We need a three-phase power capacitor bank for factories that run a lot of motors and get charged for poor power factor. It's 50 kVAr at 525 V, 50 Hz, with capacitance within -5 and +10%, and we expect to sell about 300 a year. It lives in a locked cubicle or switch room at 0 to 45 °C, behind a switch with 100 A fuses, on a supply good for 10 kA. It gets switched several times a day with other banks already on, so expect inrush, and it must carry 30% over rated current all day. One breakdown inside mustn't take it off line or cost more than 15% of the capacitance on any phase. After switching off it must be under 50 V within a minute. Keep the heat under 30 W.

Fit it in 500 wide x 400 deep x 450 mm high. The cubicle floor is up to 3 mm thick, with holes for M10 bolts at 334 mm across by 290 mm deep. Cables arrive on the left, one per phase, with M8 lugs; earth leads have M6 lugs. The whole bank should stay under 40 kg, and anything we swap on site under 20 kg, so one fitter can lift it. Open terminals are fine, but nothing dropped from above may land on bare live metal, cable ends excepted. I want 12 mm through air and 25 mm along exposed insulator surfaces, and 3 kV to earthed metal for a minute.

We're an ordinary power equipment maker: sheet metal, machining, welding, winding, oil treatment and painting here, with regular suppliers for castings, mouldings, ceramics, rubber, insulation and standard hardware.

# The design

**What the numbers ask for**

Line current is 50,000 / (√3 x 525) = 55 A. With 30% overload and capacitance at +10%, conductors see 79 A. The peak voltage left after switching off is 525 x √2 = 742 V.

**1. Two 25 kVAr units, not one of 50**

A single unit would weigh about 26 kg, over the 20 kg that one fitter may lift. Two units weigh about 13 kg each. They stand side by side with 50 mm between the cases, so air can rise past both broad walls.

**2. Delta, with film and solid foil**

- Each branch of a unit needs 25,000 / (3 x 525² x 314) = 96 µF. In star, each branch would see only 303 V, and the same film stress would leave about 7 µm of film. Delta allows two 6 µm films, so a weak spot in one is backed by the other. The stress is 525 / 12 = 44 V/µm.
- Metallised film would be smaller, but its current enters through sprayed ends on a very thin metal layer, which repeated inrush wears. Here 5 µm aluminium foils stand out at opposite ends and are soldered across all turns.
- Paper dielectric loses on heat: a loss factor of 0.002 would give 100 W.

**3. Four fused elements per branch**

Each branch has four elements of about 24 µF in parallel, each on its own 0.4 mm tinned copper fuse wire. The two units are in parallel, so one lost element takes 1/8, or 12.5%, of a phase branch. With three elements it would be 1/6, or 17%, and miss the limit. Pressboard separators, 0.5 mm thick, keep a dead element from its neighbours.

**4. A pack that is finished on the bench**

- Twelve elements, each 106 x 18 x 184 mm, stack to 226.5 mm with their separators and two 3 mm barriers. Two 9 mm end boards make it 244.5 mm, in a case 249 mm long inside.
- Polyester straps hold the pack, with paper wrap over them. A 2 mm pressboard liner insulates it from the case's floor and broad walls, and the end boards do the same at the ends.
- A fuse board sits 8 mm above the foil. It carries a collector per phase; return strips bring the lower foil edges up to the same level, so leads, links and resistors are soldered on at one level.
- A 180 kΩ resistor across each branch gives 180 kΩ x 96 µF = 17 s. Falling from 742 to 50 V takes 17.3 x ln(742/50) = 47 s.

**5. A sealed oil case whose walls give**

Oil quenches the fuse arc and carries heat to the walls; a dry case would do both worse. The case is 1.52 mm steel, a U and an L closed by one outside corner weld. The 2.66 mm lid sits 12 mm below the rim, where a fillet weld can run all round.

From 30 °C at sealing to about 55 °C, 1.9 l of oil grows by 1.9 x 0.0008 x 25 = 0.038 l. Spread over two walls of 252 x 267 mm, that is 0.3 mm of bulge on average.

A fault that the element fuses don't clear, and that is too small to blow the 100 A fuses, could gas until a plain sealed case bursts. So each case has a pressure switch on its front wall, to trip the switch ahead of the bank. It is set at 0.5 bar, as warm oil needs only about 0.15 bar to bulge the walls.

**6. Terminals that keep bar tightening off the porcelain**

- A brass M10 stud passes through a phenolic block, the lid and a porcelain bushing. Its own nut at 4 Nm clamps the stack with about 4 / (0.2 x 0.010) = 2,000 N. At the bushing's thinnest ring, 33 mm outside and 21 mm inside, that is 3.9 MPa.
- The busbar is clamped above that nut by a second one, so the force from its 10 Nm runs between the two nuts rather than through the porcelain.
- Two O-rings lie in 2 mm grooves in the phenolic block, one round the stud and one under the lid. The grooves keep the clamp force from crushing the cord: at 2.5 mm it is squeezed 20%, whatever the height of the ceramic. Flat gaskets as oil seals would depend on the clamp force; here they only cushion the porcelain.

**7. Bars instead of cable loops**

Three tinned copper bars, 25.4 x 6.35 mm, join the units. The width takes the 25 mm clamping washer. At an 11 mm hole, 91 mm² remains, so 79 A gives 0.86 A/mm². The bars lie 44.6 mm apart face to face and turn down on the left. The middle one reaches 33 mm further out, which staggers the cable lugs. Coloured sleeves cover all but the joints and the last 30 mm.

**8. A frame that fits the floor holes**

Two cross angles lie on two side angles, all 38.1 x 4 mm steel. The four corner bolts hold the frame together and stand 16 mm below its weld nuts. A 3 mm floor, a washer and an installer's nut fit on that length. The units hang between the cross angles on welded feet.

**9. Covers with open sides**

A 1.21 mm steel hood over each unit catches dropped objects. Side windows let the bars pass without insulated openings.

**Making it, at 300 a year**

- Angles: sawn and drilled stock; the cross angles stop clear of the side angles' rolled roots.
- Case, lid, feet, brackets and covers: laser cut, folded (except the flat lid) and welded. One 2.5 mm radius serves every fold, and no hard tooling is needed.
- Elements: wound and flattened.
- Flat pressboard and gaskets: steel-rule die; the liner is folded damp and the thick end boards are sawn.
- Studs and fill plugs: turned brass.
- Inner blocks: compression-moulded phenolic, with draft.
- Bushings: turned green, fired and glazed, with the seats ground; this asks for thick walls and rounded edges.
- Bars: cut, bent, drilled and tinned.
- Copper strips, foil tabs and brass caps: laser cut; the return strips are then folded.
- Bought: fasteners, weld nuts, O-rings, resistors, rivets, straps, sleeves, and pressure switches with their bosses.

**Assembly**

1. Weld the nuts, case, feet, brackets and switch boss; braze on the earth stud.
2. Solder a tab on each element, then stack, press, strap and wrap the pack.
3. Fit the fuse board and solder strips, leads, resistors and fuses.
4. Build the terminals on the lid, rest it on the barriers' tongues and screw on the leads.
5. Fold the liner round the pack, slide everything into the case and weld the lid.
6. Dry under vacuum and fill, with the switch boss stopped, and solder the fill plug. Turn the front wall up, screw in the pressure switch with sealant, test and paint.
7. Bolt up the frame and units, then the sleeved bars, then the covers.

**Check against the brief**

| Target | Verdict |
|---|---|
| 50 kVAr, -5 to +10% | To be tested; 289 µF expected between two bars |
| 30% overload | Bars met, 0.86 A/mm² where about 1.6 is usual for copper; fuse wires and inrush to be tested |
| One breakdown, 15% at most | 12.5% by count; fuse clearing to be tested, also that its gas and pressure pulse don't trip the pressure switch |
| Under 50 V in 60 s | Met: 47 s, or 51 s at +10% capacitance, and 54 s if the resistors are 5% high as well |
| Under 30 W | To be tested; about 25 W expected, 9 W of it in the resistors |
| 0 to 45 °C | To be tested; the walls should bulge about 0.3 mm on average at 45 °C |
| 500 x 400 x 450 mm | Met: 444 x 353 x 378 mm above the floor, sleeved bars and pressure switches included |
| Floor holes, M8 and M6 lugs | Met: bolts at 334 x 290 mm, with 16 mm of thread for 13.4 mm of floor, washer and nut; 8.4 mm holes in the bar tips, M6 earth studs |
| 40 kg; 20 kg per swap | Met: about 33 kg and 13 kg |
| Dropped objects | Met: bare joints lie under the hoods |
| 12 mm through air | Met: 14 mm at the worst place, inside the bushing |
| 25 mm along exposed insulators | Met: about 30 mm |
| 3 kV to earthed metal | To be tested |
| 10 kA supply | To be tested with the 100 A fuses |

One weak spot I can't accept: the pressure switches protect nothing until the switch ahead of the bank has a trip coil, and the brief mentions none. Until then, a fault too small to blow the 100 A fuses could still burst a case. Before release, the coil and its control supply must be settled with the buyer; the model has neither these nor their wiring. A pressure test must also show that the case stays tight well above 0.5 bar.

Weak spots I accept: a failed unit can't be opened and is replaced whole. The cable tips stay bare, so the room must stay locked.

design.py (build123d, millimetres) builds the pieces and their assembly, and ends with product, the parts list, where each made piece names the folder of its shop programs. Its other words: joins: how the copies of a body hold; flexible: thin and springy; order: each copy with the way it comes from, and how far; in_place: wound, tied or threaded where it sits; yearly: how many are made in a year; spec: the ratings, loads, sizes and flows of such a product; tools: tool points with their payload; harnesses: wires and cables with their ends, holds and runs, cut to length; fills: oil, gas, sand, potting or vacuum in a vessel, not drawn.

FILE: design.py
"""Three-phase capacitor bank, 50 kVAr, 525 V, 50 Hz: two oil-filled film-and-foil units on an angle frame.

Its terminals are open (IP00): it stands in a locked cubicle, behind a switch with 100 A fuses.
The units are hermetic, with a fuse on each element and a pressure switch; their broad walls flex as the oil swells.
"""
from math import cos, radians, sin

from build123d import *


# Frame: two cross angles lie on two side angles.
# The corner bolts go on through the cubicle's floor and take the installer's M10 nuts
ANGLE, ANGLE_T = 38.1, 4
ROOT_R = 5  # cross angles and feet keep clear of the rolled root, which is drawn sharp
FRAME_W, FRAME_L, SIDE_L = 384, 334, 343
CROSS_L = FRAME_W - 2 * (ANGLE_T + ROOT_R)
CORNER_X, BOLT_Y = 167, 145
CORNER_BOLT_L = 35
FIXING_X, FIXING_Z = 171, 20
M6_HOLE, M8_HOLE, M10_HOLE = 6.6, 9, 11
HEAD_DENT = 0.3  # the bolts have indented heads
NUT_H, WASHER_T, THIN_WASHER_T, THICK_WASHER_T, CONICAL_T = 8.4, 2, 1.6, 4, 2.5
# Earth bond of covers, feet and angles: a serrated washer bites the upper piece, the nut is welded to the lower
M6_LOCK_T, M8_LOCK_T, M10_LOCK_T = 0.7, 0.8, 0.9
DECK = CORNER_BOLT_L - WASHER_T - M10_LOCK_T  # the face that the units stand on
UNIT_PITCH = 170

# Case: a U and an L that seat on each other's edges, closed by one outside corner weld; heights count from the deck
CASE_W, CASE_L, CASE_H, CASE_T = 120, 252, 267, 1.52
BEND_R = 2.5  # all steel sheet
IN_W, IN_L = CASE_W - 2 * CASE_T, CASE_L - 2 * CASE_T
BACK_L = CASE_L - CASE_T  # laps half the wall
RIM, LID_T, WELD_GAP = 12, 2.66, 0.15  # the lid is sunk in the case and fillet-welded all round
LID_TOP = CASE_H - RIM
LID_Z = LID_TOP - LID_T
FILL_AT, FILL_D = (47, 113), 8
LUG_T, CHEEK_H, CHEEK_CUT = 2.66, 29, 12  # feet and brackets
FOOT_W, FOOT_ANGLE = 92, 80
FOOT_HOLE = 10
FOOT_L = (FRAME_L - CASE_L) / 2 - ANGLE_T - ROOT_R
BRACKET_W, BRACKET_L, BRACKET_Z = 102, 34, 246
EARTH_X, EARTH_Z, EARTH_D, EARTH_L = 34, 71, 6, 16  # stud M6
COLLAR_D, COLLAR_TOP_D, COLLAR_H = 15, 11, 4
LEAD_IN = 0.1  # chamfer of a turned end, in diameters
PLATE_W, PLATE_H, PLATE_T, PLATE_Z = 80, 50, 0.46, 160  # rating plate
SWITCH_X, SWITCH_Z, SWITCH_D, SWITCH_SHANK = -34, 120, 10, 9  # pressure switch M10x1, beside the foot bolt's way out
SWITCH_FLATS, SWITCH_HEX_H, SWITCH_CAP_D, SWITCH_H = 24, 20, 22, 45
BOSS_D, BOSS_H, BOSS_PORT = 18, 10, 8

# Terminal cover
HOOD_W, HOOD_L, HOOD_H, HOOD_T = 131, 266, 116, 1.21
WINDOW_L, WINDOW_H = 232, 97  # alike in both sides
END_W, END_H = HOOD_W - 2 * HOOD_T, HOOD_H - HOOD_T
FLANGE_W, FLANGE_L, SCREW_Y = 99, 26, 147
SCREW_D, SCREW_L, FLANGE_HOLE = 6, 16, 8
LAP_L = 16
SPOT_D, SPOT_DEPTH, SPOT_PITCH, SPOT_Y, SPOT_Z = 5, 0.2, 48, 124, 13  # dents of the spot welds

# Pack: three groups of four elements, pressed to length
ELEMENT_W, ELEMENT_T, EYE, IN_GROUP = 106, 18, 0.8, 4
TURNS, FOIL_W, FOIL_T, FILM_T, FOIL_OUT = 238, 174, 0.005, 0.006, 5  # 6% of the build is left for oil and gauge
ELEMENT_H = FOIL_W + 2 * FOIL_OUT
BOARD_T, END_BOARD_T, SEPARATOR_T, TONGUE_W = 3, 9, 0.5, 56
MARGIN = 8  # separators, barriers and wrap stand this far above the foil
ELEMENT_PITCH = ELEMENT_T + SEPARATOR_T
GROUP_L = IN_GROUP * ELEMENT_PITCH - SEPARATOR_T
GROUP_PITCH = GROUP_L + BOARD_T
STACK_L = 3 * GROUP_PITCH - BOARD_T
PACK_L = STACK_L + 2 * END_BOARD_T
STRAP_W, STRAP_T, STRAP_ZS, WRAP_T = 16, 0.5, (30, 134), 1
LINER_W, LINER_H, LINER_T, LINER_R = 116.2, 235, 2, 3
STRIP_W, STRIP_T, STRIP_R, TAB_X = 14, 0.76, 0.8, 36
RISER_X = ELEMENT_W / 2 + STRAP_T + WRAP_T + STRIP_T / 2
PACK_Z = LINER_T + BOARD_T
FOIL_TOP = PACK_Z + STRIP_T + ELEMENT_H
FUSE_BOARD_Z = FOIL_TOP + MARGIN
RISER_H = FUSE_BOARD_Z + BOARD_T - PACK_Z
STRIP_TOP = FUSE_BOARD_Z + BOARD_T + STRIP_T
FUSE_BOARD_W, SLOT_PLAY = 86, 1
FOIL_TAB_L, FOIL_TAB_W, FOIL_TAB_T, FOIL_TAB_X = 24, 17.5, 0.3, -33
COLLECTOR_W, COLLECTOR_L, RIVET_D, RIVET_HOLE, RIVET_PITCH = 20, 68, 3, 3.2, 56
FUSE_D, FUSE_R, FUSE_FOOT, FUSE_SPAN, FUSE_X = 0.4, 0.8, 8, 32, -4
FUSE_RISE = STRIP_TOP - FOIL_TOP - FOIL_TAB_T
RESISTOR_PITCH, RESISTOR_D, RESISTOR_L, RESISTOR_AT = 30, 8, 24, (24, -4)
LINK_HOLE, LINK_HOLE_X, LINK_HOLE_ZS = 6, 21, (208, 217)  # the delta links pass through the barriers
LEAD_L, LINK_L, LONG_LINK_L = 48, 80, 162

# Terminal: a hard stack under a conical washer, tightened to 4 Nm; each O-ring has a groove of its own
PHASE_PITCH, KEY_PLAY = 70, 0.4
STUD_D, STUD_L, HEAD_FLATS, HEAD_H = 10, 69, 22.225, 22
LUG_SCREW_D, LUG_SCREW_L, LUG_DROP, RING_T = 6, 16, 14, 1  # the lead's ring lug lies between a flat of the head and the washer
BLOCK_D, BLOCK_H, BLOCK_BORE, SOCKET_H, DRAFT = 38, 6, 10.6, 5, 1
SPIGOT_D, SPIGOT_FLATS, SPIGOT_H = 19.6, 16, 14
LID_HOLE = SPIGOT_D + KEY_PLAY
CORD, LID_SEAL_D, GROOVE_W, GROOVE_H = 2.5, 24, 3.2, 2
GASKET_T = 1  # the gaskets only cushion the porcelain
BUSHING_H, SEAT_D, WAIST_D, SHED_D, NECK_D = 18, 38, 33, 46, 30
SEAT_H, SHED_Z, SHED_T, SHED_FALL, BUSHING_R = 4, 8.5, 4, 2, 1.5
BORE, POCKET_D, POCKET_H = 12, 21, 11.5
CAP_T, CAP_HOLE = 2.66, 10.3
PLUG_D, PLUG_T, PLUG_SHANK, PLUG_L = 12, 2, 7.8, 4
STUD_Z = LID_Z - BLOCK_H
BUSHING_Z = LID_TOP + GASKET_T
CAP_Z = BUSHING_Z + BUSHING_H + GASKET_T

# Busbars
BAR_W, BAR_T, BAR_R, BAR_EDGE = 25.4, 6.35, 6.35, 0.8
BAR_Z = CAP_Z + CAP_T + CONICAL_T + NUT_H + WASHER_T
SHORT_REACH, LONG_REACH, BAR_DROP = 215, 248, 69  # to the middle of the drop; below the underside
BAR_END = UNIT_PITCH / 2 + 17
TIP_HOLE, TIP_HOLE_AT = 8.4, 16  # lug M8
SLEEVE_T, BARE_TIP = 0.6, 30
SLEEVE_GRIP, BARE_JOINT = 0.04, 32

ON_FLOOR = (Align.CENTER, Align.CENTER, Align.MIN)
UPWARD = (Align.CENTER, Align.MIN)


def bent(points, t, r):
    """Section of a sheet whose middle runs through the points, with inner radius r."""
    with BuildSketch() as section:
        with BuildLine():
            FilletPolyline(*points, radius=r + t / 2)
        trace(line_width=t)
    return section.sketch


def make_ring(outside, bore, height):
    with BuildPart() as ring:
        Cylinder(outside / 2, height, align=ON_FLOOR)
        Hole(bore / 2)
    return ring.part


def make_angle(length, holes):
    """Heel on the x axis; holes in the flat leg are (x, y, d)."""
    with BuildPart() as angle:
        with BuildSketch(Plane.YZ):
            Rectangle(ANGLE, ANGLE_T, align=Align.MIN)
            Rectangle(ANGLE_T, ANGLE, align=Align.MIN)
        extrude(amount=length / 2, both=True)
        for x, y, d in holes:
            with Locations((x, y)):
                Hole(d / 2)
    return angle.part


SIDE_HOLES = [(s * BOLT_Y, FRAME_W / 2 - CORNER_X, M10_HOLE) for s in (-1, 1)]
CROSS_HOLES = [(s * x, FRAME_L / 2 - BOLT_Y, d) for x, d in ((CORNER_X, M10_HOLE), (UNIT_PITCH / 2, M8_HOLE)) for s in (-1, 1)]


def make_side_angle():
    return make_angle(SIDE_L, SIDE_HOLES)


def make_cross_angle(fixing_x):
    with BuildPart() as angle:
        add(make_angle(CROSS_L, CROSS_HOLES))
        with Locations(Plane.XZ * Pos(fixing_x, FIXING_Z)):
            Hole(M10_HOLE / 2)
    return angle.part


def make_case_shell():
    """One broad wall and both ends."""
    x, y = (CASE_T - CASE_W) / 2, (CASE_L - CASE_T) / 2
    with BuildPart() as shell:
        with BuildSketch():
            add(bent([(IN_W / 2, y), (x, y), (x, -y), (IN_W / 2, -y)], CASE_T, BEND_R))
        extrude(amount=CASE_H, dir=(0, 0, 1))
        fillet(shell.edges().group_by(Axis.X)[-1].group_by(Axis.Z)[0], BEND_R)
        with Locations(Plane.XZ * Pos(SWITCH_X, SWITCH_Z, CASE_L / 2)):  # front wall only
            Hole(BOSS_PORT / 2, CASE_T)
    return shell.part


def make_case_back():
    """The other broad wall and the bottom."""
    x, z = (CASE_W - CASE_T) / 2, -CASE_T / 2
    with BuildPart() as back:
        with BuildSketch(Plane.XZ):
            add(bent([(-x, z), (x, z), (x, CASE_H)], CASE_T, BEND_R))
        extrude(amount=BACK_L / 2, both=True)
        fillet(back.edges().filter_by(Axis.Z).group_by(Axis.X)[0], BEND_R + CASE_T / 2)
    return back.part


def keyed(play=0):
    """Outline of the inner block's spigot or, with play, of its hole in the lid."""
    with BuildSketch() as outline:
        Circle((SPIGOT_D + play) / 2)
        Rectangle(SPIGOT_FLATS + play, 2 * SPIGOT_D, mode=Mode.INTERSECT)
    return outline.sketch


def make_lid():
    with BuildPart() as lid:
        with BuildSketch():
            RectangleRounded(IN_W - 2 * WELD_GAP, IN_L - 2 * WELD_GAP, BEND_R - WELD_GAP)
            Rectangle(IN_W / 2 - WELD_GAP, IN_L - 2 * WELD_GAP, align=(Align.MIN, Align.CENTER))
            with GridLocations(0, PHASE_PITCH, 1, 3):
                add(keyed(KEY_PLAY), mode=Mode.SUBTRACT)
        extrude(amount=LID_T)
        with Locations(FILL_AT):
            Hole(FILL_D / 2)
    return lid.part


def make_lug(width, length, angle):
    """A channel whose end y = 0 is welded to the case; width is taken between the cheeks' roots."""
    x, z = width / 2, LUG_T / 2
    out, up = x + CHEEK_H * cos(radians(angle)), z + CHEEK_H * sin(radians(angle))
    with BuildPart() as lug:
        with BuildSketch(Plane.XZ):
            add(bent([(-out, up), (-x, z), (x, z), (out, up)], LUG_T, BEND_R))
        extrude(amount=length, dir=(0, -1, 0))
        chamfer(lug.edges().group_by(Axis.Y)[0].sort_by(Axis.Z)[-2:], CHEEK_CUT)
    return lug.part


def make_foot():
    with BuildPart() as foot:
        add(make_lug(FOOT_W, FOOT_L, FOOT_ANGLE))
        with Locations((0, CASE_L / 2 - BOLT_Y)):
            Hole(FOOT_HOLE / 2)
    return foot.part


def make_bracket():
    with BuildPart() as bracket:
        add(make_lug(BRACKET_W - LUG_T, BRACKET_L, 90))
        with Locations((0, CASE_L / 2 - SCREW_Y)):
            Hole(M6_HOLE / 2)
    return bracket.part


def make_earth_stud():
    """M6 stud for the installer's lug and nut; the collar is brazed to the case, and its face stays bare."""
    with BuildPart() as stud:
        Cone(COLLAR_D / 2, COLLAR_TOP_D / 2, COLLAR_H, align=ON_FLOOR)
        Cylinder(EARTH_D / 2, COLLAR_H + EARTH_L, align=ON_FLOOR)
        chamfer(stud.edges().sort_by(Axis.Z)[-1], LEAD_IN * EARTH_D)
    return stud.part


def make_rating_plate():
    with BuildPart() as plate:
        with BuildSketch():
            RectangleRounded(PLATE_W, PLATE_H, 3)
        extrude(amount=PLATE_T)
    return plate.part


def make_pressure_switch():
    """Screws into a boss on the case; a rubber cap covers its contacts."""
    with BuildPart() as switch:
        Cylinder(SWITCH_CAP_D / 2, SWITCH_H, align=ON_FLOOR)
        with BuildSketch():
            RegularPolygon(SWITCH_FLATS / 2, 6, major_radius=False)
        extrude(amount=SWITCH_HEX_H)
        with BuildSketch():
            Circle(SWITCH_D / 2)
        extrude(amount=-SWITCH_SHANK)
    return switch.part


def make_hood():
    x, z = (HOOD_W - HOOD_T) / 2, HOOD_H - HOOD_T / 2
    with BuildPart() as hood:
        with BuildSketch(Plane.XZ):
            add(bent([(-x, 0), (-x, z), (x, z), (x, 0)], HOOD_T, BEND_R))
        extrude(amount=HOOD_L / 2, both=True)
        Box(HOOD_W, WINDOW_L, WINDOW_H, align=ON_FLOOR, mode=Mode.SUBTRACT)
        with Locations((0, 0, HOOD_H)), GridLocations(SPOT_PITCH, 2 * SPOT_Y, 3, 2):
            Hole(SPOT_D / 2, SPOT_DEPTH)
        with Locations(*[Plane.YZ * Pos(0, SPOT_Z, s * HOOD_W / 2) for s in (-1, 1)]), GridLocations(2 * SPOT_Y, 0, 2, 1):
            Hole(SPOT_D / 2, SPOT_DEPTH)
    return hood.part


def make_hood_end():
    """Outer face at y = 0, flange toward -y; three laps toward +y are spot-welded inside the hood."""
    mid, root, x, z = HOOD_T / 2, HOOD_T + BEND_R, (END_W - HOOD_T) / 2, END_H - HOOD_T / 2
    with BuildPart() as end:
        with BuildSketch(Plane.XY.offset(root)):
            add(bent([(-x, LAP_L), (-x, mid), (x, mid), (x, LAP_L)], HOOD_T, BEND_R))
        extrude(amount=END_H - 2 * root, dir=(0, 0, 1))
        with BuildSketch(Plane.YZ):
            add(bent([(LAP_L, z), (mid, z), (mid, root)], HOOD_T, BEND_R))
        extrude(amount=END_W / 2 - root, both=True)
        with BuildSketch(Plane.YZ):
            add(bent([(-FLANGE_L, mid), (mid, mid), (mid, LAP_L)], HOOD_T, BEND_R))
        extrude(amount=FLANGE_W / 2, both=True)
        with Locations((0, HOOD_L / 2 - SCREW_Y)):
            Hole(FLANGE_HOLE / 2)
    return end.part


def make_element():
    """24 uF: two foils and four polypropylene films, wound and flattened; one foil stands out at each end."""
    with BuildPart() as element:
        with BuildSketch():
            SlotOverall(ELEMENT_W, ELEMENT_T)
            SlotCenterToCenter(ELEMENT_W - ELEMENT_T, EYE, mode=Mode.SUBTRACT)
        extrude(amount=ELEMENT_H)
    return element.part


def make_upright_board(height, t):
    with BuildPart() as board:
        with BuildSketch():
            Rectangle(ELEMENT_W, height, align=UPWARD)
        extrude(amount=t)
    return board.part


def make_end_board():
    return make_upright_board(LINER_H - LINER_T, END_BOARD_T)


def make_separator():
    """Parts two elements, so that each hangs on its own fuse."""
    return make_upright_board(ELEMENT_H + MARGIN, SEPARATOR_T)


def make_barrier():
    """Parts two branches; its tongue locates the fuse board, guides the links and seats the lid for welding."""
    with BuildPart() as barrier:
        add(make_upright_board(FUSE_BOARD_Z - LINER_T, BOARD_T))
        with BuildSketch():
            Rectangle(TONGUE_W, LID_Z - LINER_T, align=UPWARD)
        extrude(amount=BOARD_T)
        with Locations(*[(LINK_HOLE_X, z - LINER_T) for z in LINK_HOLE_ZS]):
            Hole(LINK_HOLE / 2)
    return barrier.part


def make_floor_board():
    """Lies under one group, so that the barriers reach below its foil."""
    with BuildPart() as board:
        Box(ELEMENT_W, GROUP_L - SLOT_PLAY, BOARD_T, align=ON_FLOOR)
    return board.part


def make_fuse_board():
    with BuildPart() as board:
        with BuildSketch():
            with Locations(((ELEMENT_W - FUSE_BOARD_W) / 2, 0)):
                Rectangle(FUSE_BOARD_W, STACK_L - SLOT_PLAY)
            with GridLocations(0, GROUP_PITCH, 1, 2):
                Rectangle(TONGUE_W + SLOT_PLAY, BOARD_T + SLOT_PLAY, mode=Mode.SUBTRACT)
        extrude(amount=BOARD_T)
        with GridLocations(0, GROUP_PITCH, 1, 3), GridLocations(0, RIVET_PITCH, 1, 2):
            Hole(RIVET_HOLE / 2)
    return board.part


def make_strap():
    with BuildPart() as strap:
        with BuildSketch():
            RectangleRounded(ELEMENT_W + 2 * STRAP_T, PACK_L + 2 * STRAP_T, STRAP_T)
            Rectangle(ELEMENT_W, PACK_L, mode=Mode.SUBTRACT)
        extrude(amount=STRAP_W)
    return strap.part


def make_pack_wrap():
    with BuildPart() as wrap:
        with BuildSketch():
            for build, mode in (STRAP_T + WRAP_T, Mode.ADD), (STRAP_T, Mode.SUBTRACT):
                RectangleRounded(ELEMENT_W + 2 * build, PACK_L + 2 * build, build, mode=mode)
        extrude(amount=ELEMENT_H - STRIP_R + MARGIN)
    return wrap.part


def make_liner():
    """Folded round the pack from below and slid into the case with it; the end boards close its ends."""
    x, z = (LINER_W - LINER_T) / 2, LINER_T / 2
    with BuildPart() as liner:
        with BuildSketch(Plane.XZ):
            add(bent([(-x, LINER_H), (-x, z), (x, z), (x, LINER_H)], LINER_T, LINER_R))
        extrude(amount=PACK_L / 2, both=True)
    return liner.part


def make_collector():
    with BuildPart() as strip:
        Box(COLLECTOR_W, COLLECTOR_L, STRIP_T, align=ON_FLOOR)
        with GridLocations(0, RIVET_PITCH, 1, 2):
            Hole(RIVET_HOLE / 2)
    return strip.part


def make_return_strip():
    """Joins the lower foil edges of a group and brings them up to a tab on the fuse board."""
    low, high = STRIP_T / 2, RISER_H + STRIP_T / 2
    with BuildPart() as strip:
        Box(STRIP_W, GROUP_L - SLOT_PLAY, STRIP_T, align=ON_FLOOR)
        with BuildSketch(Plane.XZ):
            add(bent([(0, low), (RISER_X, low), (RISER_X, high), (TAB_X, high)], STRIP_T, STRIP_R))
        extrude(amount=STRIP_W / 2, both=True)
    return strip.part


def make_foil_tab():
    """Soldered across all turns of an element's upper foil; the fuse wire ends on it."""
    with BuildPart() as tab:
        Box(FOIL_TAB_L, FOIL_TAB_W, FOIL_TAB_T, align=ON_FLOOR)
    return tab.part


def make_fuse_wire():
    with BuildPart() as wire:
        with BuildLine(Plane.XZ):
            FilletPolyline((0, 0), (-FUSE_SPAN, 0), (-FUSE_SPAN, -FUSE_RISE), (-FUSE_SPAN - FUSE_FOOT, -FUSE_RISE), radius=FUSE_R)
        with BuildSketch(Plane.YZ):
            Circle(FUSE_D / 2)
        sweep()
    return wire.part


def make_resistor():
    x, r, high, foot = RESISTOR_PITCH / 2, 0.4, 6, 8
    with BuildPart() as resistor:
        with BuildLine(Plane.XZ):
            FilletPolyline((-x - foot, r), (-x, r), (-x, high), (x, high), (x, r), (x + foot, r), radius=1.5)
        with BuildSketch(Plane((-x - foot, 0, r), z_dir=(1, 0, 0))):
            Circle(r)
        sweep()
        with Locations((0, 0, high)):
            Cylinder(RESISTOR_D / 2, RESISTOR_L, rotation=(0, 90, 0))
    return resistor.part


def make_terminal_stud():
    """M10, turned from hexagon bar; the cross hole is tapped M6 for the lug screw."""
    with BuildPart() as stud:
        Cylinder(STUD_D / 2, STUD_L, align=ON_FLOOR)
        chamfer(stud.edges().sort_by(Axis.Z)[-1], LEAD_IN * STUD_D)
        with BuildSketch():
            RegularPolygon(HEAD_FLATS / 2, 6, major_radius=False)
        extrude(amount=-HEAD_H)
        with Locations(Plane.XZ * Pos(0, -LUG_DROP)):
            Hole(LUG_SCREW_D / 2)
    return stud.part


def make_inner_block():
    """Seals under the lid and keys the stud: a hexagon socket takes the head, and the spigot has two flats."""
    with BuildPart() as block:
        with BuildSketch():
            Circle(BLOCK_D / 2)
        extrude(amount=-BLOCK_H - SOCKET_H, taper=DRAFT)
        extrude(keyed(), amount=SPIGOT_H, taper=DRAFT)
        with BuildSketch(Plane.XY.offset(-BLOCK_H)):
            RegularPolygon((HEAD_FLATS + KEY_PLAY) / 2, 6, major_radius=False, rotation=30)
        extrude(amount=-SOCKET_H, taper=-DRAFT, mode=Mode.SUBTRACT)
        with BuildSketch(Plane.XY.offset(-BLOCK_H)):
            Circle(BLOCK_BORE / 2)
        extrude(amount=BLOCK_H + SPIGOT_H, taper=DRAFT / 2, mode=Mode.SUBTRACT)
        with Locations((0, 0, GROOVE_H - BLOCK_H)):  # the hole runs down to the socket's floor
            Hole(STUD_D / 2 + GROOVE_W, GROOVE_H)
        with BuildSketch():
            Circle((LID_SEAL_D + CORD + GROOVE_W) / 2)
            Circle((LID_SEAL_D + CORD - GROOVE_W) / 2, mode=Mode.SUBTRACT)
        extrude(amount=-GROOVE_H, mode=Mode.SUBTRACT)
    return block.part


def make_bushing():
    seat, waist, shed, neck, bore, pocket = (d / 2 for d in (SEAT_D, WAIST_D, SHED_D, NECK_D, BORE, POCKET_D))
    with BuildPart() as bushing:
        with BuildSketch(Plane.XZ) as half:
            Polygon((pocket, 0), (seat, 0), (seat, SEAT_H), (waist, SEAT_H + SHED_FALL / 2), (waist, SHED_Z),
                    (shed, SHED_Z), (shed, SHED_Z + SHED_T), (neck, SHED_Z + SHED_T + SHED_FALL),
                    (neck, BUSHING_H), (bore, BUSHING_H), (bore, POCKET_H), (pocket, POCKET_H), align=None)
            fillet([v for v in half.vertices() if v.X >= neck and 0 < v.Y < BUSHING_H], BUSHING_R)
        revolve(axis=Axis.Z)
    return bushing.part


def make_o_ring(bore):
    with BuildPart() as ring:
        Torus((bore + CORD) / 2, CORD / 2)
    return ring.part


def make_lid_gasket():
    return make_ring(SEAT_D, LID_HOLE, GASKET_T)


def make_cap_gasket():
    return make_ring(NECK_D, CAP_HOLE, GASKET_T)


def make_cap():
    return make_ring(NECK_D, CAP_HOLE, CAP_T)


def make_fill_plug():
    with BuildPart() as plug:
        Cylinder(PLUG_D / 2, PLUG_T, align=ON_FLOOR)
        with BuildSketch():
            Circle(PLUG_SHANK / 2)
        extrude(amount=-PLUG_L)
        chamfer(plug.edges().sort_by(Axis.Z)[0], LEAD_IN * FILL_D)
    return plug.part


def bar_section(skin):
    """Section of a busbar or, given a skin, of the sleeve that is shrunk on it."""
    with BuildSketch() as section:
        with Locations((0, BAR_T / 2)):
            RectangleRounded(BAR_W + 2 * skin, BAR_T + 2 * skin, BAR_EDGE + skin)
            if skin:
                RectangleRounded(BAR_W - 2 * SLEEVE_GRIP, BAR_T - 2 * SLEEVE_GRIP, BAR_EDGE - SLEEVE_GRIP, mode=Mode.SUBTRACT)
    return section.sketch


def make_bar_run(reach, end, drop, skin=0):
    """A length of busbar or sleeve from x = end round the bend; the bar's underside is z = 0."""
    with BuildPart() as run:
        with BuildLine(Plane.XZ):
            FilletPolyline((end, BAR_T / 2), (-reach, BAR_T / 2), (-reach, -drop), radius=BAR_R + BAR_T / 2)
        with BuildSketch(Plane.YZ.offset(end)):
            add(bar_section(skin))
        sweep()
    return run.part


def make_busbar(reach):
    with BuildPart() as bar:
        add(make_bar_run(reach, BAR_END, BAR_DROP))
        with GridLocations(UNIT_PITCH, 0, 2, 1):
            Hole(M10_HOLE / 2)
        with Locations(Plane.YZ * Pos(0, TIP_HOLE_AT - BAR_DROP, -reach)):
            Hole(TIP_HOLE / 2)
    return bar.part


def make_end_sleeve(reach):
    return make_bar_run(reach, -(UNIT_PITCH + BARE_JOINT) / 2, BAR_DROP - BARE_TIP, SLEEVE_T)


def make_middle_sleeve():
    with BuildPart() as sleeve:
        with BuildSketch(Plane.YZ):
            add(bar_section(SLEEVE_T))
        extrude(amount=(UNIT_PITCH - BARE_JOINT) / 2, both=True)
    return sleeve.part


def make_hexagon(flats, height):
    with BuildPart() as hexagon:
        corner = flats / 2 / cos(radians(30))
        Cylinder(corner, height, align=ON_FLOOR)
        chamfer(hexagon.edges().filter_by(GeomType.CIRCLE), flats / 15)
        with BuildSketch():
            RegularPolygon(flats / 2, 6, major_radius=False)
        extrude(amount=height, mode=Mode.INTERSECT)
    return hexagon.part


def make_bolt(d, length, flats, head):
    with BuildPart() as bolt:
        add(make_hexagon(flats, head))
        with Locations((0, 0, head)):
            Hole(0.4 * flats, HEAD_DENT)
        with BuildSketch():
            Circle(d / 2)
        extrude(amount=-length)
        chamfer(bolt.edges().sort_by(Axis.Z)[0], 0.6)
    return bolt.part


def make_nut(d, flats, height):
    with BuildPart() as nut:
        add(make_hexagon(flats, height))
        Hole(d / 2)
    return nut.part


def make_weld_nut(d, flats, height):
    """DIN 928, as welded; it hangs under z = 0."""
    with BuildPart() as nut:
        with BuildSketch():
            Rectangle(flats, flats)
        extrude(amount=-height)
        Hole(d / 2)
    return nut.part


def make_rivet():
    """Round-headed, as set through collector and fuse board."""
    grip, head, high = STRIP_T + BOARD_T, 2.6, 1.8
    with BuildPart() as rivet:
        with BuildSketch(Plane.XZ):
            with BuildLine():
                Polyline((0, high), (0, -grip / 2), (RIVET_D / 2, -grip / 2), (RIVET_D / 2, 0), (head, 0))
                TangentArc((0, high), (head, 0), tangent=(1, 0))
            make_face()
        revolve(axis=Axis.Z)
        mirror(about=Plane.XY.offset(-grip / 2))
    return rivet.part


def make_cover_screw():
    """ISO 1207 M6x16, slotted cheese head."""
    with BuildPart() as screw:
        Cylinder(5, 3.9, align=ON_FLOOR)
        fillet(screw.edges().sort_by(Axis.Z)[-1], 0.8)
        with Locations((0, 0, 3.9)):
            Box(12, 1.6, 3.2, mode=Mode.SUBTRACT)
        with BuildSketch():
            Circle(SCREW_D / 2)
        extrude(amount=-SCREW_L)
    return screw.part


CORNERS = [(x, y) for x in (-CORNER_X, CORNER_X) for y in (-BOLT_Y, BOLT_Y)]
UNIT_XS = (-UNIT_PITCH / 2, UNIT_PITCH / 2)
PHASE_YS = (PHASE_PITCH, 0, -PHASE_PITCH)  # red, yellow, blue
GROUP_YS = (GROUP_PITCH, 0, -GROUP_PITCH)
WELD_NUTS = {"Corner nut": (10, 17, 8), "Foot nut": (8, 14, 6.5), "Cover nut": (6, 10, 5)}  # thread, flats, height
COARSE = {6: 1, 8: 1.25, 10: 1.5}

if __name__ == "__main__":
    units = [Pos(x, 0, DECK) for x in UNIT_XS]
    ends = [u * Rot(Z=a) for u in units for a in (0, 180)]
    corners = [Pos(x, y, DECK) for x, y in CORNERS]
    groups = [u * Pos(0, y) for u in units for y in GROUP_YS]
    elements = [g * p for g in groups for p in GridLocations(0, ELEMENT_PITCH, 1, IN_GROUP).locations[::-1]]
    separators = [g * p for g in groups for p in GridLocations(0, ELEMENT_PITCH, 1, IN_GROUP - 1).locations[::-1]]
    barriers = [u * p for u in units for p in GridLocations(0, GROUP_PITCH, 1, 2).locations[::-1]]
    rivets = [g * p for g in groups for p in GridLocations(0, RIVET_PITCH, 1, 2)]
    terminals = [u * Pos(0, y) for u in units for y in PHASE_YS]
    lugs = [t * Pos(HEAD_FLATS / 2 + RING_T, 0, STUD_Z - LUG_DROP) * Rot(Y=90) for t in terminals]
    red, yellow, blue = (Pos(0, y, DECK + BAR_Z) for y in PHASE_YS)
    upright = Rot(X=90)

    def at(places, place, piece):
        return [p * place * piece for p in places]

    short_bar, short_sleeve, middle_sleeve = make_busbar(SHORT_REACH), make_end_sleeve(SHORT_REACH), make_middle_sleeve()
    nut, washer, conical = make_nut(10, 16, NUT_H), make_ring(20, 10.5, WASHER_T), make_ring(23, 10.5, CONICAL_T)
    assembly = Compound(children=[
        *at([Rot(Z=-90), Rot(Z=90)], Pos(0, -FRAME_W / 2, DECK - 2 * ANGLE_T), make_side_angle()),  # Side angle
        Pos(0, -FRAME_L / 2, DECK - ANGLE_T) * make_cross_angle(-FIXING_X),  # Front angle-1
        Pos(0, FRAME_L / 2, DECK - ANGLE_T) * Rot(Z=180) * make_cross_angle(FIXING_X),  # Back angle-1
        *at(corners, Pos(), make_ring(18, 10.5, M10_LOCK_T)),  # Corner lock washer
        *at(corners, Pos(Z=M10_LOCK_T), washer),  # Corner washer
        *at(corners, Pos(Z=M10_LOCK_T + WASHER_T), make_bolt(10, CORNER_BOLT_L, 16, 6.4)),  # Corner bolt
        *at(corners, Pos(Z=-2 * ANGLE_T), make_weld_nut(*WELD_NUTS["Corner nut"])),  # Corner nut
        *at(units, Pos(), make_case_shell()),  # Case shell
        *at(units, Pos(), make_case_back()),  # Case back
        *at(ends, Pos(0, -CASE_L / 2), make_foot()),  # Foot
        *at(ends, Pos(0, -CASE_L / 2, BRACKET_Z) * Rot(Y=180), make_bracket()),  # Bracket
        *at(units, Pos(EARTH_X, -CASE_L / 2, EARTH_Z) * upright, make_earth_stud()),  # Earth stud
        *at(units, Pos(SWITCH_X, -CASE_L / 2, SWITCH_Z) * upright, make_ring(BOSS_D, SWITCH_D, BOSS_H)),  # Switch boss
        *at(units, Pos(SWITCH_X, -CASE_L / 2 - BOSS_H, SWITCH_Z) * upright, make_pressure_switch()),  # Pressure switch
        *at(units, Pos(0, CASE_L / 2 + PLATE_T, PLATE_Z) * upright, make_rating_plate()),  # Rating plate
        *at(ends, Pos(0, -BOLT_Y, LUG_T), make_ring(15, 8.4, M8_LOCK_T)),  # Foot lock washer
        *at(ends, Pos(0, -BOLT_Y, LUG_T + M8_LOCK_T), make_ring(21, 8.4, THIN_WASHER_T)),  # Foot washer
        *at(ends, Pos(0, -BOLT_Y, LUG_T + M8_LOCK_T + THIN_WASHER_T), make_bolt(8, 20, 13, 5.3)),  # Foot bolt
        *at(ends, Pos(0, -BOLT_Y, -ANGLE_T), make_weld_nut(*WELD_NUTS["Foot nut"])),  # Foot nut
        *at(units, Pos(), make_liner()),  # Liner
        *at(groups, Pos(Z=LINER_T), make_floor_board()),  # Floor board
        *at(elements, Pos(Z=PACK_Z + STRIP_T), make_element()),  # Capacitor element
        *at(separators, Pos(0, SEPARATOR_T / 2, PACK_Z + STRIP_T) * upright, make_separator()),  # Separator
        *at(barriers, Pos(0, BOARD_T / 2, LINER_T) * upright, make_barrier()),  # Barrier
        *at(ends, Pos(0, PACK_L / 2, LINER_T) * upright, make_end_board()),  # End board
        *at([u * Pos(Z=z) for u in units for z in STRAP_ZS], Pos(Z=PACK_Z), make_strap()),  # Strap
        *at(units, Pos(Z=PACK_Z + STRIP_T + STRIP_R), make_pack_wrap()),  # Pack wrap
        *at(elements, Pos(FOIL_TAB_X, 0, FOIL_TOP), make_foil_tab()),  # Foil tab
        *at(units, Pos(Z=FUSE_BOARD_Z), make_fuse_board()),  # Fuse board
        *at(groups, Pos(Z=PACK_Z), make_return_strip()),  # Return strip
        *at(groups, Pos(Z=STRIP_TOP - STRIP_T), make_collector()),  # Collector
        *at(rivets, Pos(Z=STRIP_TOP), make_rivet()),  # Collector rivet
        *at(elements, Pos(FUSE_X, 0, STRIP_TOP + FUSE_D / 2), make_fuse_wire()),  # Fuse wire
        *at(groups, Pos(*RESISTOR_AT, STRIP_TOP), make_resistor()),  # Discharge resistor
        *at(units, Pos(Z=LID_Z), make_lid()),  # Lid
        *at(units, Pos(*FILL_AT, LID_TOP), make_fill_plug()),  # Fill plug
        *at(terminals, Pos(Z=LID_Z), make_inner_block()),  # Inner block
        *at(terminals, Pos(Z=STUD_Z) * Rot(Z=90), make_terminal_stud()),  # Terminal stud
        *at(terminals, Pos(Z=LID_Z - GROOVE_H / 2), make_o_ring(LID_SEAL_D)),  # Lid seal
        *at(terminals, Pos(Z=STUD_Z + GROOVE_H / 2), make_o_ring(STUD_D)),  # Stud seal
        *at(lugs, Pos(), make_ring(9.9, 6.1, THIN_WASHER_T)),  # Lug washer
        *at(lugs, Pos(Z=THIN_WASHER_T), make_bolt(LUG_SCREW_D, LUG_SCREW_L, 10, 4)),  # Lug screw
        *at(terminals, Pos(Z=LID_TOP), make_lid_gasket()),  # Lid gasket
        *at(terminals, Pos(Z=BUSHING_Z), make_bushing()),  # Bushing
        *at(terminals, Pos(Z=BUSHING_Z + BUSHING_H), make_cap_gasket()),  # Cap gasket
        *at(terminals, Pos(Z=CAP_Z), make_cap()),  # Cap
        *at(terminals, Pos(Z=CAP_Z + CAP_T), conical),  # Conical washer
        *at(terminals, Pos(Z=CAP_Z + CAP_T + CONICAL_T), nut),  # Terminal nut
        *at(terminals, Pos(Z=BAR_Z - WASHER_T), washer),  # Terminal washer
        *at([red, blue], Pos(), short_bar),  # Short busbar
        yellow * make_busbar(LONG_REACH),  # Long busbar-1
        red * short_sleeve,  # Red end sleeve-1
        yellow * make_end_sleeve(LONG_REACH),  # Yellow end sleeve-1
        blue * short_sleeve,  # Blue end sleeve-1
        red * middle_sleeve,  # Red middle sleeve-1
        yellow * middle_sleeve,  # Yellow middle sleeve-1
        blue * middle_sleeve,  # Blue middle sleeve-1
        *at(terminals, Pos(Z=BAR_Z + BAR_T), make_ring(25, 10.5, THICK_WASHER_T)),  # Bar washer
        *at(terminals, Pos(Z=BAR_Z + BAR_T + THICK_WASHER_T), conical),  # Conical washer
        *at(terminals, Pos(Z=BAR_Z + BAR_T + THICK_WASHER_T + CONICAL_T), nut),  # Terminal nut
        *at(units, Pos(Z=BRACKET_Z), make_hood()),  # Hood
        *at(ends, Pos(0, -HOOD_L / 2, BRACKET_Z), make_hood_end()),  # Hood end
        *at(ends, Pos(0, -SCREW_Y, BRACKET_Z + HOOD_T), make_ring(11, 6.4, M6_LOCK_T)),  # Cover lock washer
        *at(ends, Pos(0, -SCREW_Y, BRACKET_Z + HOOD_T + M6_LOCK_T), make_ring(18, 6.4, THIN_WASHER_T)),  # Cover washer
        *at(ends, Pos(0, -SCREW_Y, BRACKET_Z + HOOD_T + M6_LOCK_T + THIN_WASHER_T), make_cover_screw()),  # Cover screw
        *at(ends, Pos(0, -SCREW_Y, BRACKET_Z - LUG_T), make_weld_nut(*WELD_NUTS["Cover nut"])),  # Cover nut
    ])

UP, DOWN, RIGHT, FRONT, BACK = [0, 0, 1], [0, 0, -1], [1, 0, 0], [0, -1, 0], [0, 1, 0]
BARS = {"Red": "Short busbar-1", "Yellow": "Long busbar-1", "Blue": "Short busbar-2"}
SLEEVE_COLOURS = {"Red": "#c81e3c", "Yellow": "#ecc414", "Blue": "#0a46d2"}
GREY, BLUE, BLACK = "#98968a paint", "#3f6c9e paint", "black paint"
SPRING_WASHER = {"material": "spring steel", "finish": "zinc steel"}


def copies(name, count, lot=0):
    """Names of the copies in one lot (a unit, a group) that has count of them."""
    return [f"{name}-{lot * count + n + 1}" for n in range(count)]


def put(names, way=UP, travel=80):
    return {"put": [names] if isinstance(names, str) else names, "from": way, "travel": travel}


def fitted(name, fittings, way=DOWN):
    """A piece that gets its weld nuts or its tab on the bench."""
    return {"group": f"fitted {name}", "steps": [{"put": [name]}, put(fittings, way)]}


def stack(u):
    """What the straps of one pack hold, from back to front."""
    first, last = copies("End board", 2, u)
    names = [first]
    for g, closer in enumerate([*copies("Barrier", 2, u), last], 3 * u):
        for pair in zip(copies("Capacitor element", IN_GROUP, g), [*copies("Separator", IN_GROUP - 1, g), closer]):
            names += pair
    return names


def unit_joins(u):
    shell, back, lid, liner, wrap = (f"{name}-{u + 1}" for name in ("Case shell", "Case back", "Lid", "Liner", "Pack wrap"))
    welded = [back, lid, *copies("Foot", 2, u), *copies("Bracket", 2, u)]
    joins = [[name, shell, "weld"] for name in welded] + [[lid, back, "weld"]]  # TIG: the case round a plug of the lid's size, the lid between chill bars
    joins += [[end, f"Hood-{u + 1}", "weld"] for end in copies("Hood end", 2, u)]  # spot welds
    joins += [[nut, bracket, "weld"] for nut, bracket in zip(copies("Cover nut", 2, u), copies("Bracket", 2, u))]  # projection welds
    joins += [[f"Earth stud-{u + 1}", shell, "solder"]]  # brazed by torch
    joins += [[f"Switch boss-{u + 1}", shell, "weld"]]  # TIG, all round
    joins += [[f"Fill plug-{u + 1}", lid, "solder"], [f"Rating plate-{u + 1}", shell, "glue"]]
    joins += [[board, liner, "glue"] for board in copies("Floor board", 3, u)]
    for strap in copies("Strap", 2, u):
        joins += [[strap, name, "tie"] for name in stack(u)] + [[wrap, strap, "tie"]]  # the wrap is wound on and its end pasted
    for g in range(3 * u, 3 * u + 3):  # soldered with an iron; the foil edges take tin-zinc solder
        collector, strip, resistor = (f"{name}-{g + 1}" for name in ("Collector", "Return strip", "Discharge resistor"))
        joins += [[resistor, collector, "solder"], [resistor, strip, "solder"]]
        for element, tab, fuse in zip(*(copies(name, IN_GROUP, g) for name in ("Capacitor element", "Foil tab", "Fuse wire"))):
            joins += [[strip, element, "solder"], [tab, element, "solder"], [fuse, tab, "solder"], [fuse, collector, "solder"]]
    return joins


def unit_harness(u):
    """Each stud feeds its own group's collector; a link joins that to the return strip of the next group: a delta."""
    x, strip_z = UNIT_XS[u], DECK + STRIP_TOP
    ends, runs, wires = {}, [], []
    for p, colour in enumerate(("red", "yellow", "blue")):
        n, y, following, side = 3 * u + p + 1, GROUP_YS[p], (p + 1) % 3, 1 if p < 2 else -1
        ends |= {f"lug{p}": {"on": f"Terminal stud-{n}", "by": "ring M6", "at": [x + HEAD_FLATS / 2, PHASE_YS[p], DECK + STUD_Z - LUG_DROP],
                             "out": [0, side, 0], "row": RIGHT, "after": f"@lid {u}"},
                 f"lead{p}": {"on": f"Collector-{n}", "by": "solder", "at": [x + 4, y + side * 14, strip_z], "out": [0, side, 1]},
                 f"link{p}": {"on": f"Collector-{n}", "by": "solder", "at": [x + 6, y - side * 14, strip_z], "out": [1, -side, 1]},
                 f"tab{p}": {"on": f"Return strip-{n}", "by": "solder", "at": [x + 47, y + 2, strip_z], "out": [-1, 2 if p else -2, 2]}}
        low, high = LINK_HOLE_ZS  # the link that closes the delta passes over the others
        length, hole_z, crossings = (LINK_L, low, [y - GROUP_PITCH / 2]) if following else (LONG_LINK_L, high, [y / 2, 0, -y / 2])
        runs += [[f"lead{p}", LEAD_L, f"lug{p}"],
                 {"via": [f"link{p}", length, *[[x + LINK_HOLE_X, at, DECK + hole_z] for at in crossings], f"tab{following}"], "dressed": True}]
        wires += [[f"L{p + 1}", f"lead{p}.1", f"lug{p}.1", f"10 mm2 PTFE 600 V flex {colour}", 27.5],
                  [f"L{p + 1}", f"link{p}.1", f"tab{following}.1", f"6 mm2 PTFE 600 V flex {colour}", 15.9]]
    return {"name": f"Unit {u + 1} leads", "after": f"Return strip-{3 * u + 1}", "ends": ends, "runs": runs, "wires": wires}


def unit_steps(u):
    def own(name, count=1):
        return copies(name, count, u)

    first, *rest = stack(u)
    elements = own("Capacitor element", 3 * IN_GROUP)
    return [
        *[fitted(element, tab, UP) for element, tab in zip(elements, own("Foil tab", 3 * IN_GROUP))],  # soldered in the flattening press
        {"group": f"board {u}", "steps": [{"put": own("Fuse board")}, put(own("Collector", 3)), put(own("Collector rivet", 6))]},
        {"group": f"lid {u}", "steps": [
            {"put": own("Lid")}, *[put(own(name, 3), DOWN) for name in ("Lid seal", "Inner block", "Stud seal", "Terminal stud")],
            *[put(own(name, 3)) for name in ("Lid gasket", "Bushing", "Cap gasket", "Cap", "Conical washer", "Terminal nut")]]},
        {"group": f"lining {u}", "steps": [{"put": own("Liner")}, put(own("Floor board", 3), UP, LINER_H)]},
        {"group": f"pack {u}", "steps": [  # all soldered and screwed on the bench, the heavy leads before the fuses
            {"put": [first]}, *[put(f"@fitted {name}" if name in elements else name, FRONT) for name in rest],
            {"put": own("Strap", 2), "in_place": "wound"}, {"put": own("Pack wrap"), "in_place": "wound"},
            put(f"@board {u}"), put(own("Return strip", 3), RIGHT), put(own("Discharge resistor", 3), RIGHT), put(own("Fuse wire", 3 * IN_GROUP)),
            put(f"@lid {u}", UP, 40), put(own("Lug washer", 3), RIGHT), put(own("Lug screw", 3), RIGHT), put(f"@lining {u}", DOWN, LINER_H)]},
        *[fitted(bracket, nut) for bracket, nut in zip(own("Bracket", 2), own("Cover nut", 2))],
        {"group": f"unit {u}", "steps": [
            {"put": own("Case shell")}, put(own("Case back"), RIGHT, CASE_W),
            *[put(name, way) for foot, bracket, way in zip(own("Foot", 2), own("Bracket", 2), (FRONT, BACK)) for name in (foot, f"@fitted {bracket}")],
            put(own("Earth stud"), FRONT), put(own("Switch boss"), FRONT), put(f"@pack {u}", UP, CASE_H),  # pushed in by the lid, with the case on its side
            put(own("Fill plug")), put(own("Pressure switch"), FRONT), put(own("Rating plate"), BACK)]},  # dried and filled before the plug, painted after it
        {"group": f"cover {u}", "steps": [{"put": own("Hood")}, *map(put, own("Hood end", 2), (FRONT, BACK))]}]


FRAME_NUTS = {"Side angle-1": copies("Corner nut", 2), "Side angle-2": copies("Corner nut", 2, 1),
              "Front angle-1": copies("Foot nut", 4)[::2], "Back angle-1": copies("Foot nut", 4)[1::2]}
MADE = {  # material and finish: pieces
    ("mild steel S235", BLACK): ["Side angle", "Front angle", "Back angle"],
    ("brass C360", "#8e8062 brass"): ["Earth stud"],
    ("steel DC01", GREY): ["Case shell", "Case back", "Lid", "Foot", "Bracket"],
    ("steel DC01", BLUE): ["Hood", "Hood end"],
    ("aluminium 1050-H14", "aluminium"): ["Rating plate"],
    ("aluminium winding", "aluminium"): ["Capacitor element"],  # by mass 55% foil and 45% polypropylene film, 1.4 g/cm3 in all
    ("insulation winding", "#b98f58 paper"): ["Pack wrap"],
    ("pressboard", "#a87d48 card"): ["Floor board", "Liner", "Barrier", "Separator", "Fuse board"],
    ("laminated pressboard", "#a87d48 card"): ["End board"],
    ("copper ETP", "tin"): ["Short busbar", "Long busbar", "Return strip", "Collector", "Foil tab", "Fuse wire"],
    ("brass C360", "brass"): ["Terminal stud", "Fill plug"],
    ("brass C260", "brass"): ["Cap"],
    ("bakelite", "brown plastic"): ["Inner block"],
    ("porcelain", "white porcelain"): ["Bushing"],
    ("vulcanised fibre", "#8c3a2a card"): ["Lid gasket", "Cap gasket"]}
pieces = {name: {"folder": name.lower().replace(" ", "_"), "material": material, "finish": finish}
          for (material, finish), names in MADE.items() for name in names}
pieces["Pack wrap"]["flexible"] = True  # turns of kraft paper
pieces |= {f"{colour} {part} sleeve": {"bought": f"heat-shrink busbar sleeve 30/15, 1 kV, {colour.lower()}, {part} length",
                                       "material": "PVC", "finish": f"{code} plastic", "flexible": True}
           for colour, code in SLEEVE_COLOURS.items() for part in ("end", "middle")}
pieces |= {name: {"bought": f"square weld nut DIN 928 M{d}", "material": "steel", "finish": GREY if name == "Cover nut" else BLACK,
                  "threads": [{"male": False, "d": d, "pitch": COARSE[d], "from": [0, 0, 0], "to": [0, 0, -height]}]}
           for name, (d, _, height) in WELD_NUTS.items()}

product = {
    "name": "Three-phase capacitor bank, 50 kVAr, 525 V",
    "yearly": 300,
    "pieces": pieces | {
        "Corner bolt": {"bought": f"ISO4017 M10x{CORNER_BOLT_L}", "finish": "#c4a650 yellow-passivated steel"},
        "Corner washer": {"bought": "ISO7089 M10"},
        "Corner lock washer": {"bought": "serrated washer DIN 6798 A 10.5", **SPRING_WASHER},  # teeth left off
        "Foot bolt": {"bought": "ISO4017 M8x20", "finish": "#c4a650 yellow-passivated steel"},
        "Foot washer": {"bought": "washer BS 4320 form C, 8.4 x 21 x 1.6", "material": "steel", "finish": "#c4a650 yellow-passivated steel"},
        "Foot lock washer": {"bought": "serrated washer DIN 6798 A 8.4", **SPRING_WASHER},  # teeth left off
        "Cover lock washer": {"bought": "serrated washer DIN 6798 A 6.4", **SPRING_WASHER},  # teeth left off
        "Cover screw": {"bought": "slotted cheese head screw ISO 1207 M6x16", "material": "steel", "finish": "zinc steel",
                        "threads": [{"male": True, "d": SCREW_D, "pitch": 1, "from": [0, 0, 0], "to": [0, 0, -SCREW_L]}]},
        "Cover washer": {"bought": "large washer ISO 7093, 6.4 x 18 x 1.6", "material": "steel", "finish": "zinc steel"},
        "Switch boss": {"bought": "weld-on boss M10x1", "material": "steel", "finish": GREY,
                        "threads": [{"male": False, "d": SWITCH_D, "pitch": 1, "from": [0, 0, BOSS_H], "to": [0, 0, 0]}]},
        "Pressure switch": {"bought": "pressure switch set at 0.5 bar, M10x1 taper thread, FKM diaphragm, rubber cap", "finish": "zinc steel", "grams": 90,
                            "threads": [{"male": True, "d": SWITCH_D, "pitch": 1, "from": [0, 0, 0], "to": [0, 0, -SWITCH_SHANK]}]},
        "Terminal nut": {"bought": "ISO4032 M10", "material": "brass", "finish": "brass"},
        "Terminal washer": {"bought": "ISO7089 M10", "material": "brass", "finish": "tin"},
        "Conical washer": {"bought": "conical washer DIN 6796 M10", **SPRING_WASHER},  # still dished at 10 Nm; drawn flat
        "Bar washer": {"bought": "thick washer DIN 7349, 10.5 x 25 x 4", "material": "steel", "finish": "zinc steel"},
        "Lug screw": {"bought": f"ISO4017 M{LUG_SCREW_D}x{LUG_SCREW_L}"},
        "Lug washer": {"bought": "spring washer DIN 7980 M6", **SPRING_WASHER},  # drawn flat
        "Lid seal": {"bought": f"ORING {LID_SEAL_D}x{CORD}", "material": "rubber FKM"},
        "Stud seal": {"bought": f"ORING {STUD_D}x{CORD}", "material": "rubber FKM"},
        "Collector rivet": {"bought": f"RIVET {RIVET_D}x{STRIP_T + BOARD_T}", "material": "copper", "finish": "copper"},
        "Strap": {"bought": "polyester strapping 16 x 0.5", "material": "PET", "finish": "green plastic", "flexible": True},
        "Discharge resistor": {"bought": "metal oxide film resistor 180 kohm 5 W 750 V", "finish": "grey ceramic", "grams": 4}},
    "joins": [*unit_joins(0), *unit_joins(1),
              *[[nut, angle, "weld"] for angle, nuts in FRAME_NUTS.items() for nut in nuts],  # projection welds
              *[[f"{colour} {part} sleeve-1", bar, "press"] for colour, bar in BARS.items() for part in ("end", "middle")]],  # heat-shrunk
    "harnesses": [unit_harness(0), unit_harness(1)],
    # Free oil, filled under vacuum and sealed at 30 C; what soaks into film and board is left out
    "fills": [{"in": shell, "of": "capacitor oil (phenyl xylyl ethane)", "litres": 1.9} for shell in copies("Case shell", 2)],
    "order": [
        *unit_steps(0), *unit_steps(1),
        *[{"group": colour, "steps": [{"put": [bar]}, {"put": [f"{colour} end sleeve-1"], "in_place": "threaded"},  # slid on wide, then shrunk
                                      put(f"{colour} middle sleeve-1", RIGHT, 200)]} for colour, bar in BARS.items()],
        *[fitted(angle, nuts) for angle, nuts in FRAME_NUTS.items()], *[put(f"@fitted {angle}") for angle in FRAME_NUTS],
        *[put(copies(name, 4)) for name in ("Corner lock washer", "Corner washer", "Corner bolt")],
        put("@unit 0"), put("@unit 1"),
        *[{"put": copies(name, 4)[n::2], "path": [[0, 0, 80], [0, out, 0]]}  # tightened once the bars are on
          for name in ("Foot lock washer", "Foot washer", "Foot bolt") for n, out in enumerate((-60, 60))],
        put(copies("Terminal washer", 6)), *[put(f"@{colour}") for colour in BARS],
        put(copies("Bar washer", 6)), put(copies("Conical washer", 6, 1)), put(copies("Terminal nut", 6, 1)),
        put("@cover 0", UP, HOOD_H), put("@cover 1", UP, HOOD_H),
        *[put(copies(name, 4)) for name in ("Cover lock washer", "Cover washer", "Cover screw")]],
    "spec": {"volts": 525, "amps": 55, "hz": 50, "kvar": 50, "ka": 10, "bil_kv": 8, "watts_lost": 25, "cooling": "ONAN", "ip": 0,
             "grams": 33000,
             "mates": [*[[bar, "lug M8", [-reach - BAR_T / 2, y, DECK + BAR_Z - BAR_DROP + TIP_HOLE_AT], RIGHT]
                         for bar, reach, y in zip(BARS.values(), (SHORT_REACH, LONG_REACH, SHORT_REACH), PHASE_YS)],
                       *[[stud, "stud M6"] for stud in copies("Earth stud", 2)],
                       *[[nut, "stud M10", [x, y, DECK - 2 * ANGLE_T - WELD_NUTS["Corner nut"][2]], DOWN]
                         for nut, (x, y) in zip(copies("Corner nut", 4), CORNERS)]],
             "swap": {"pull": UP, "grip": "Bracket-1", "release": "Foot bolt-1", "live": False, "tools": True}},  # covers, bars and both foot bolts come off first
}
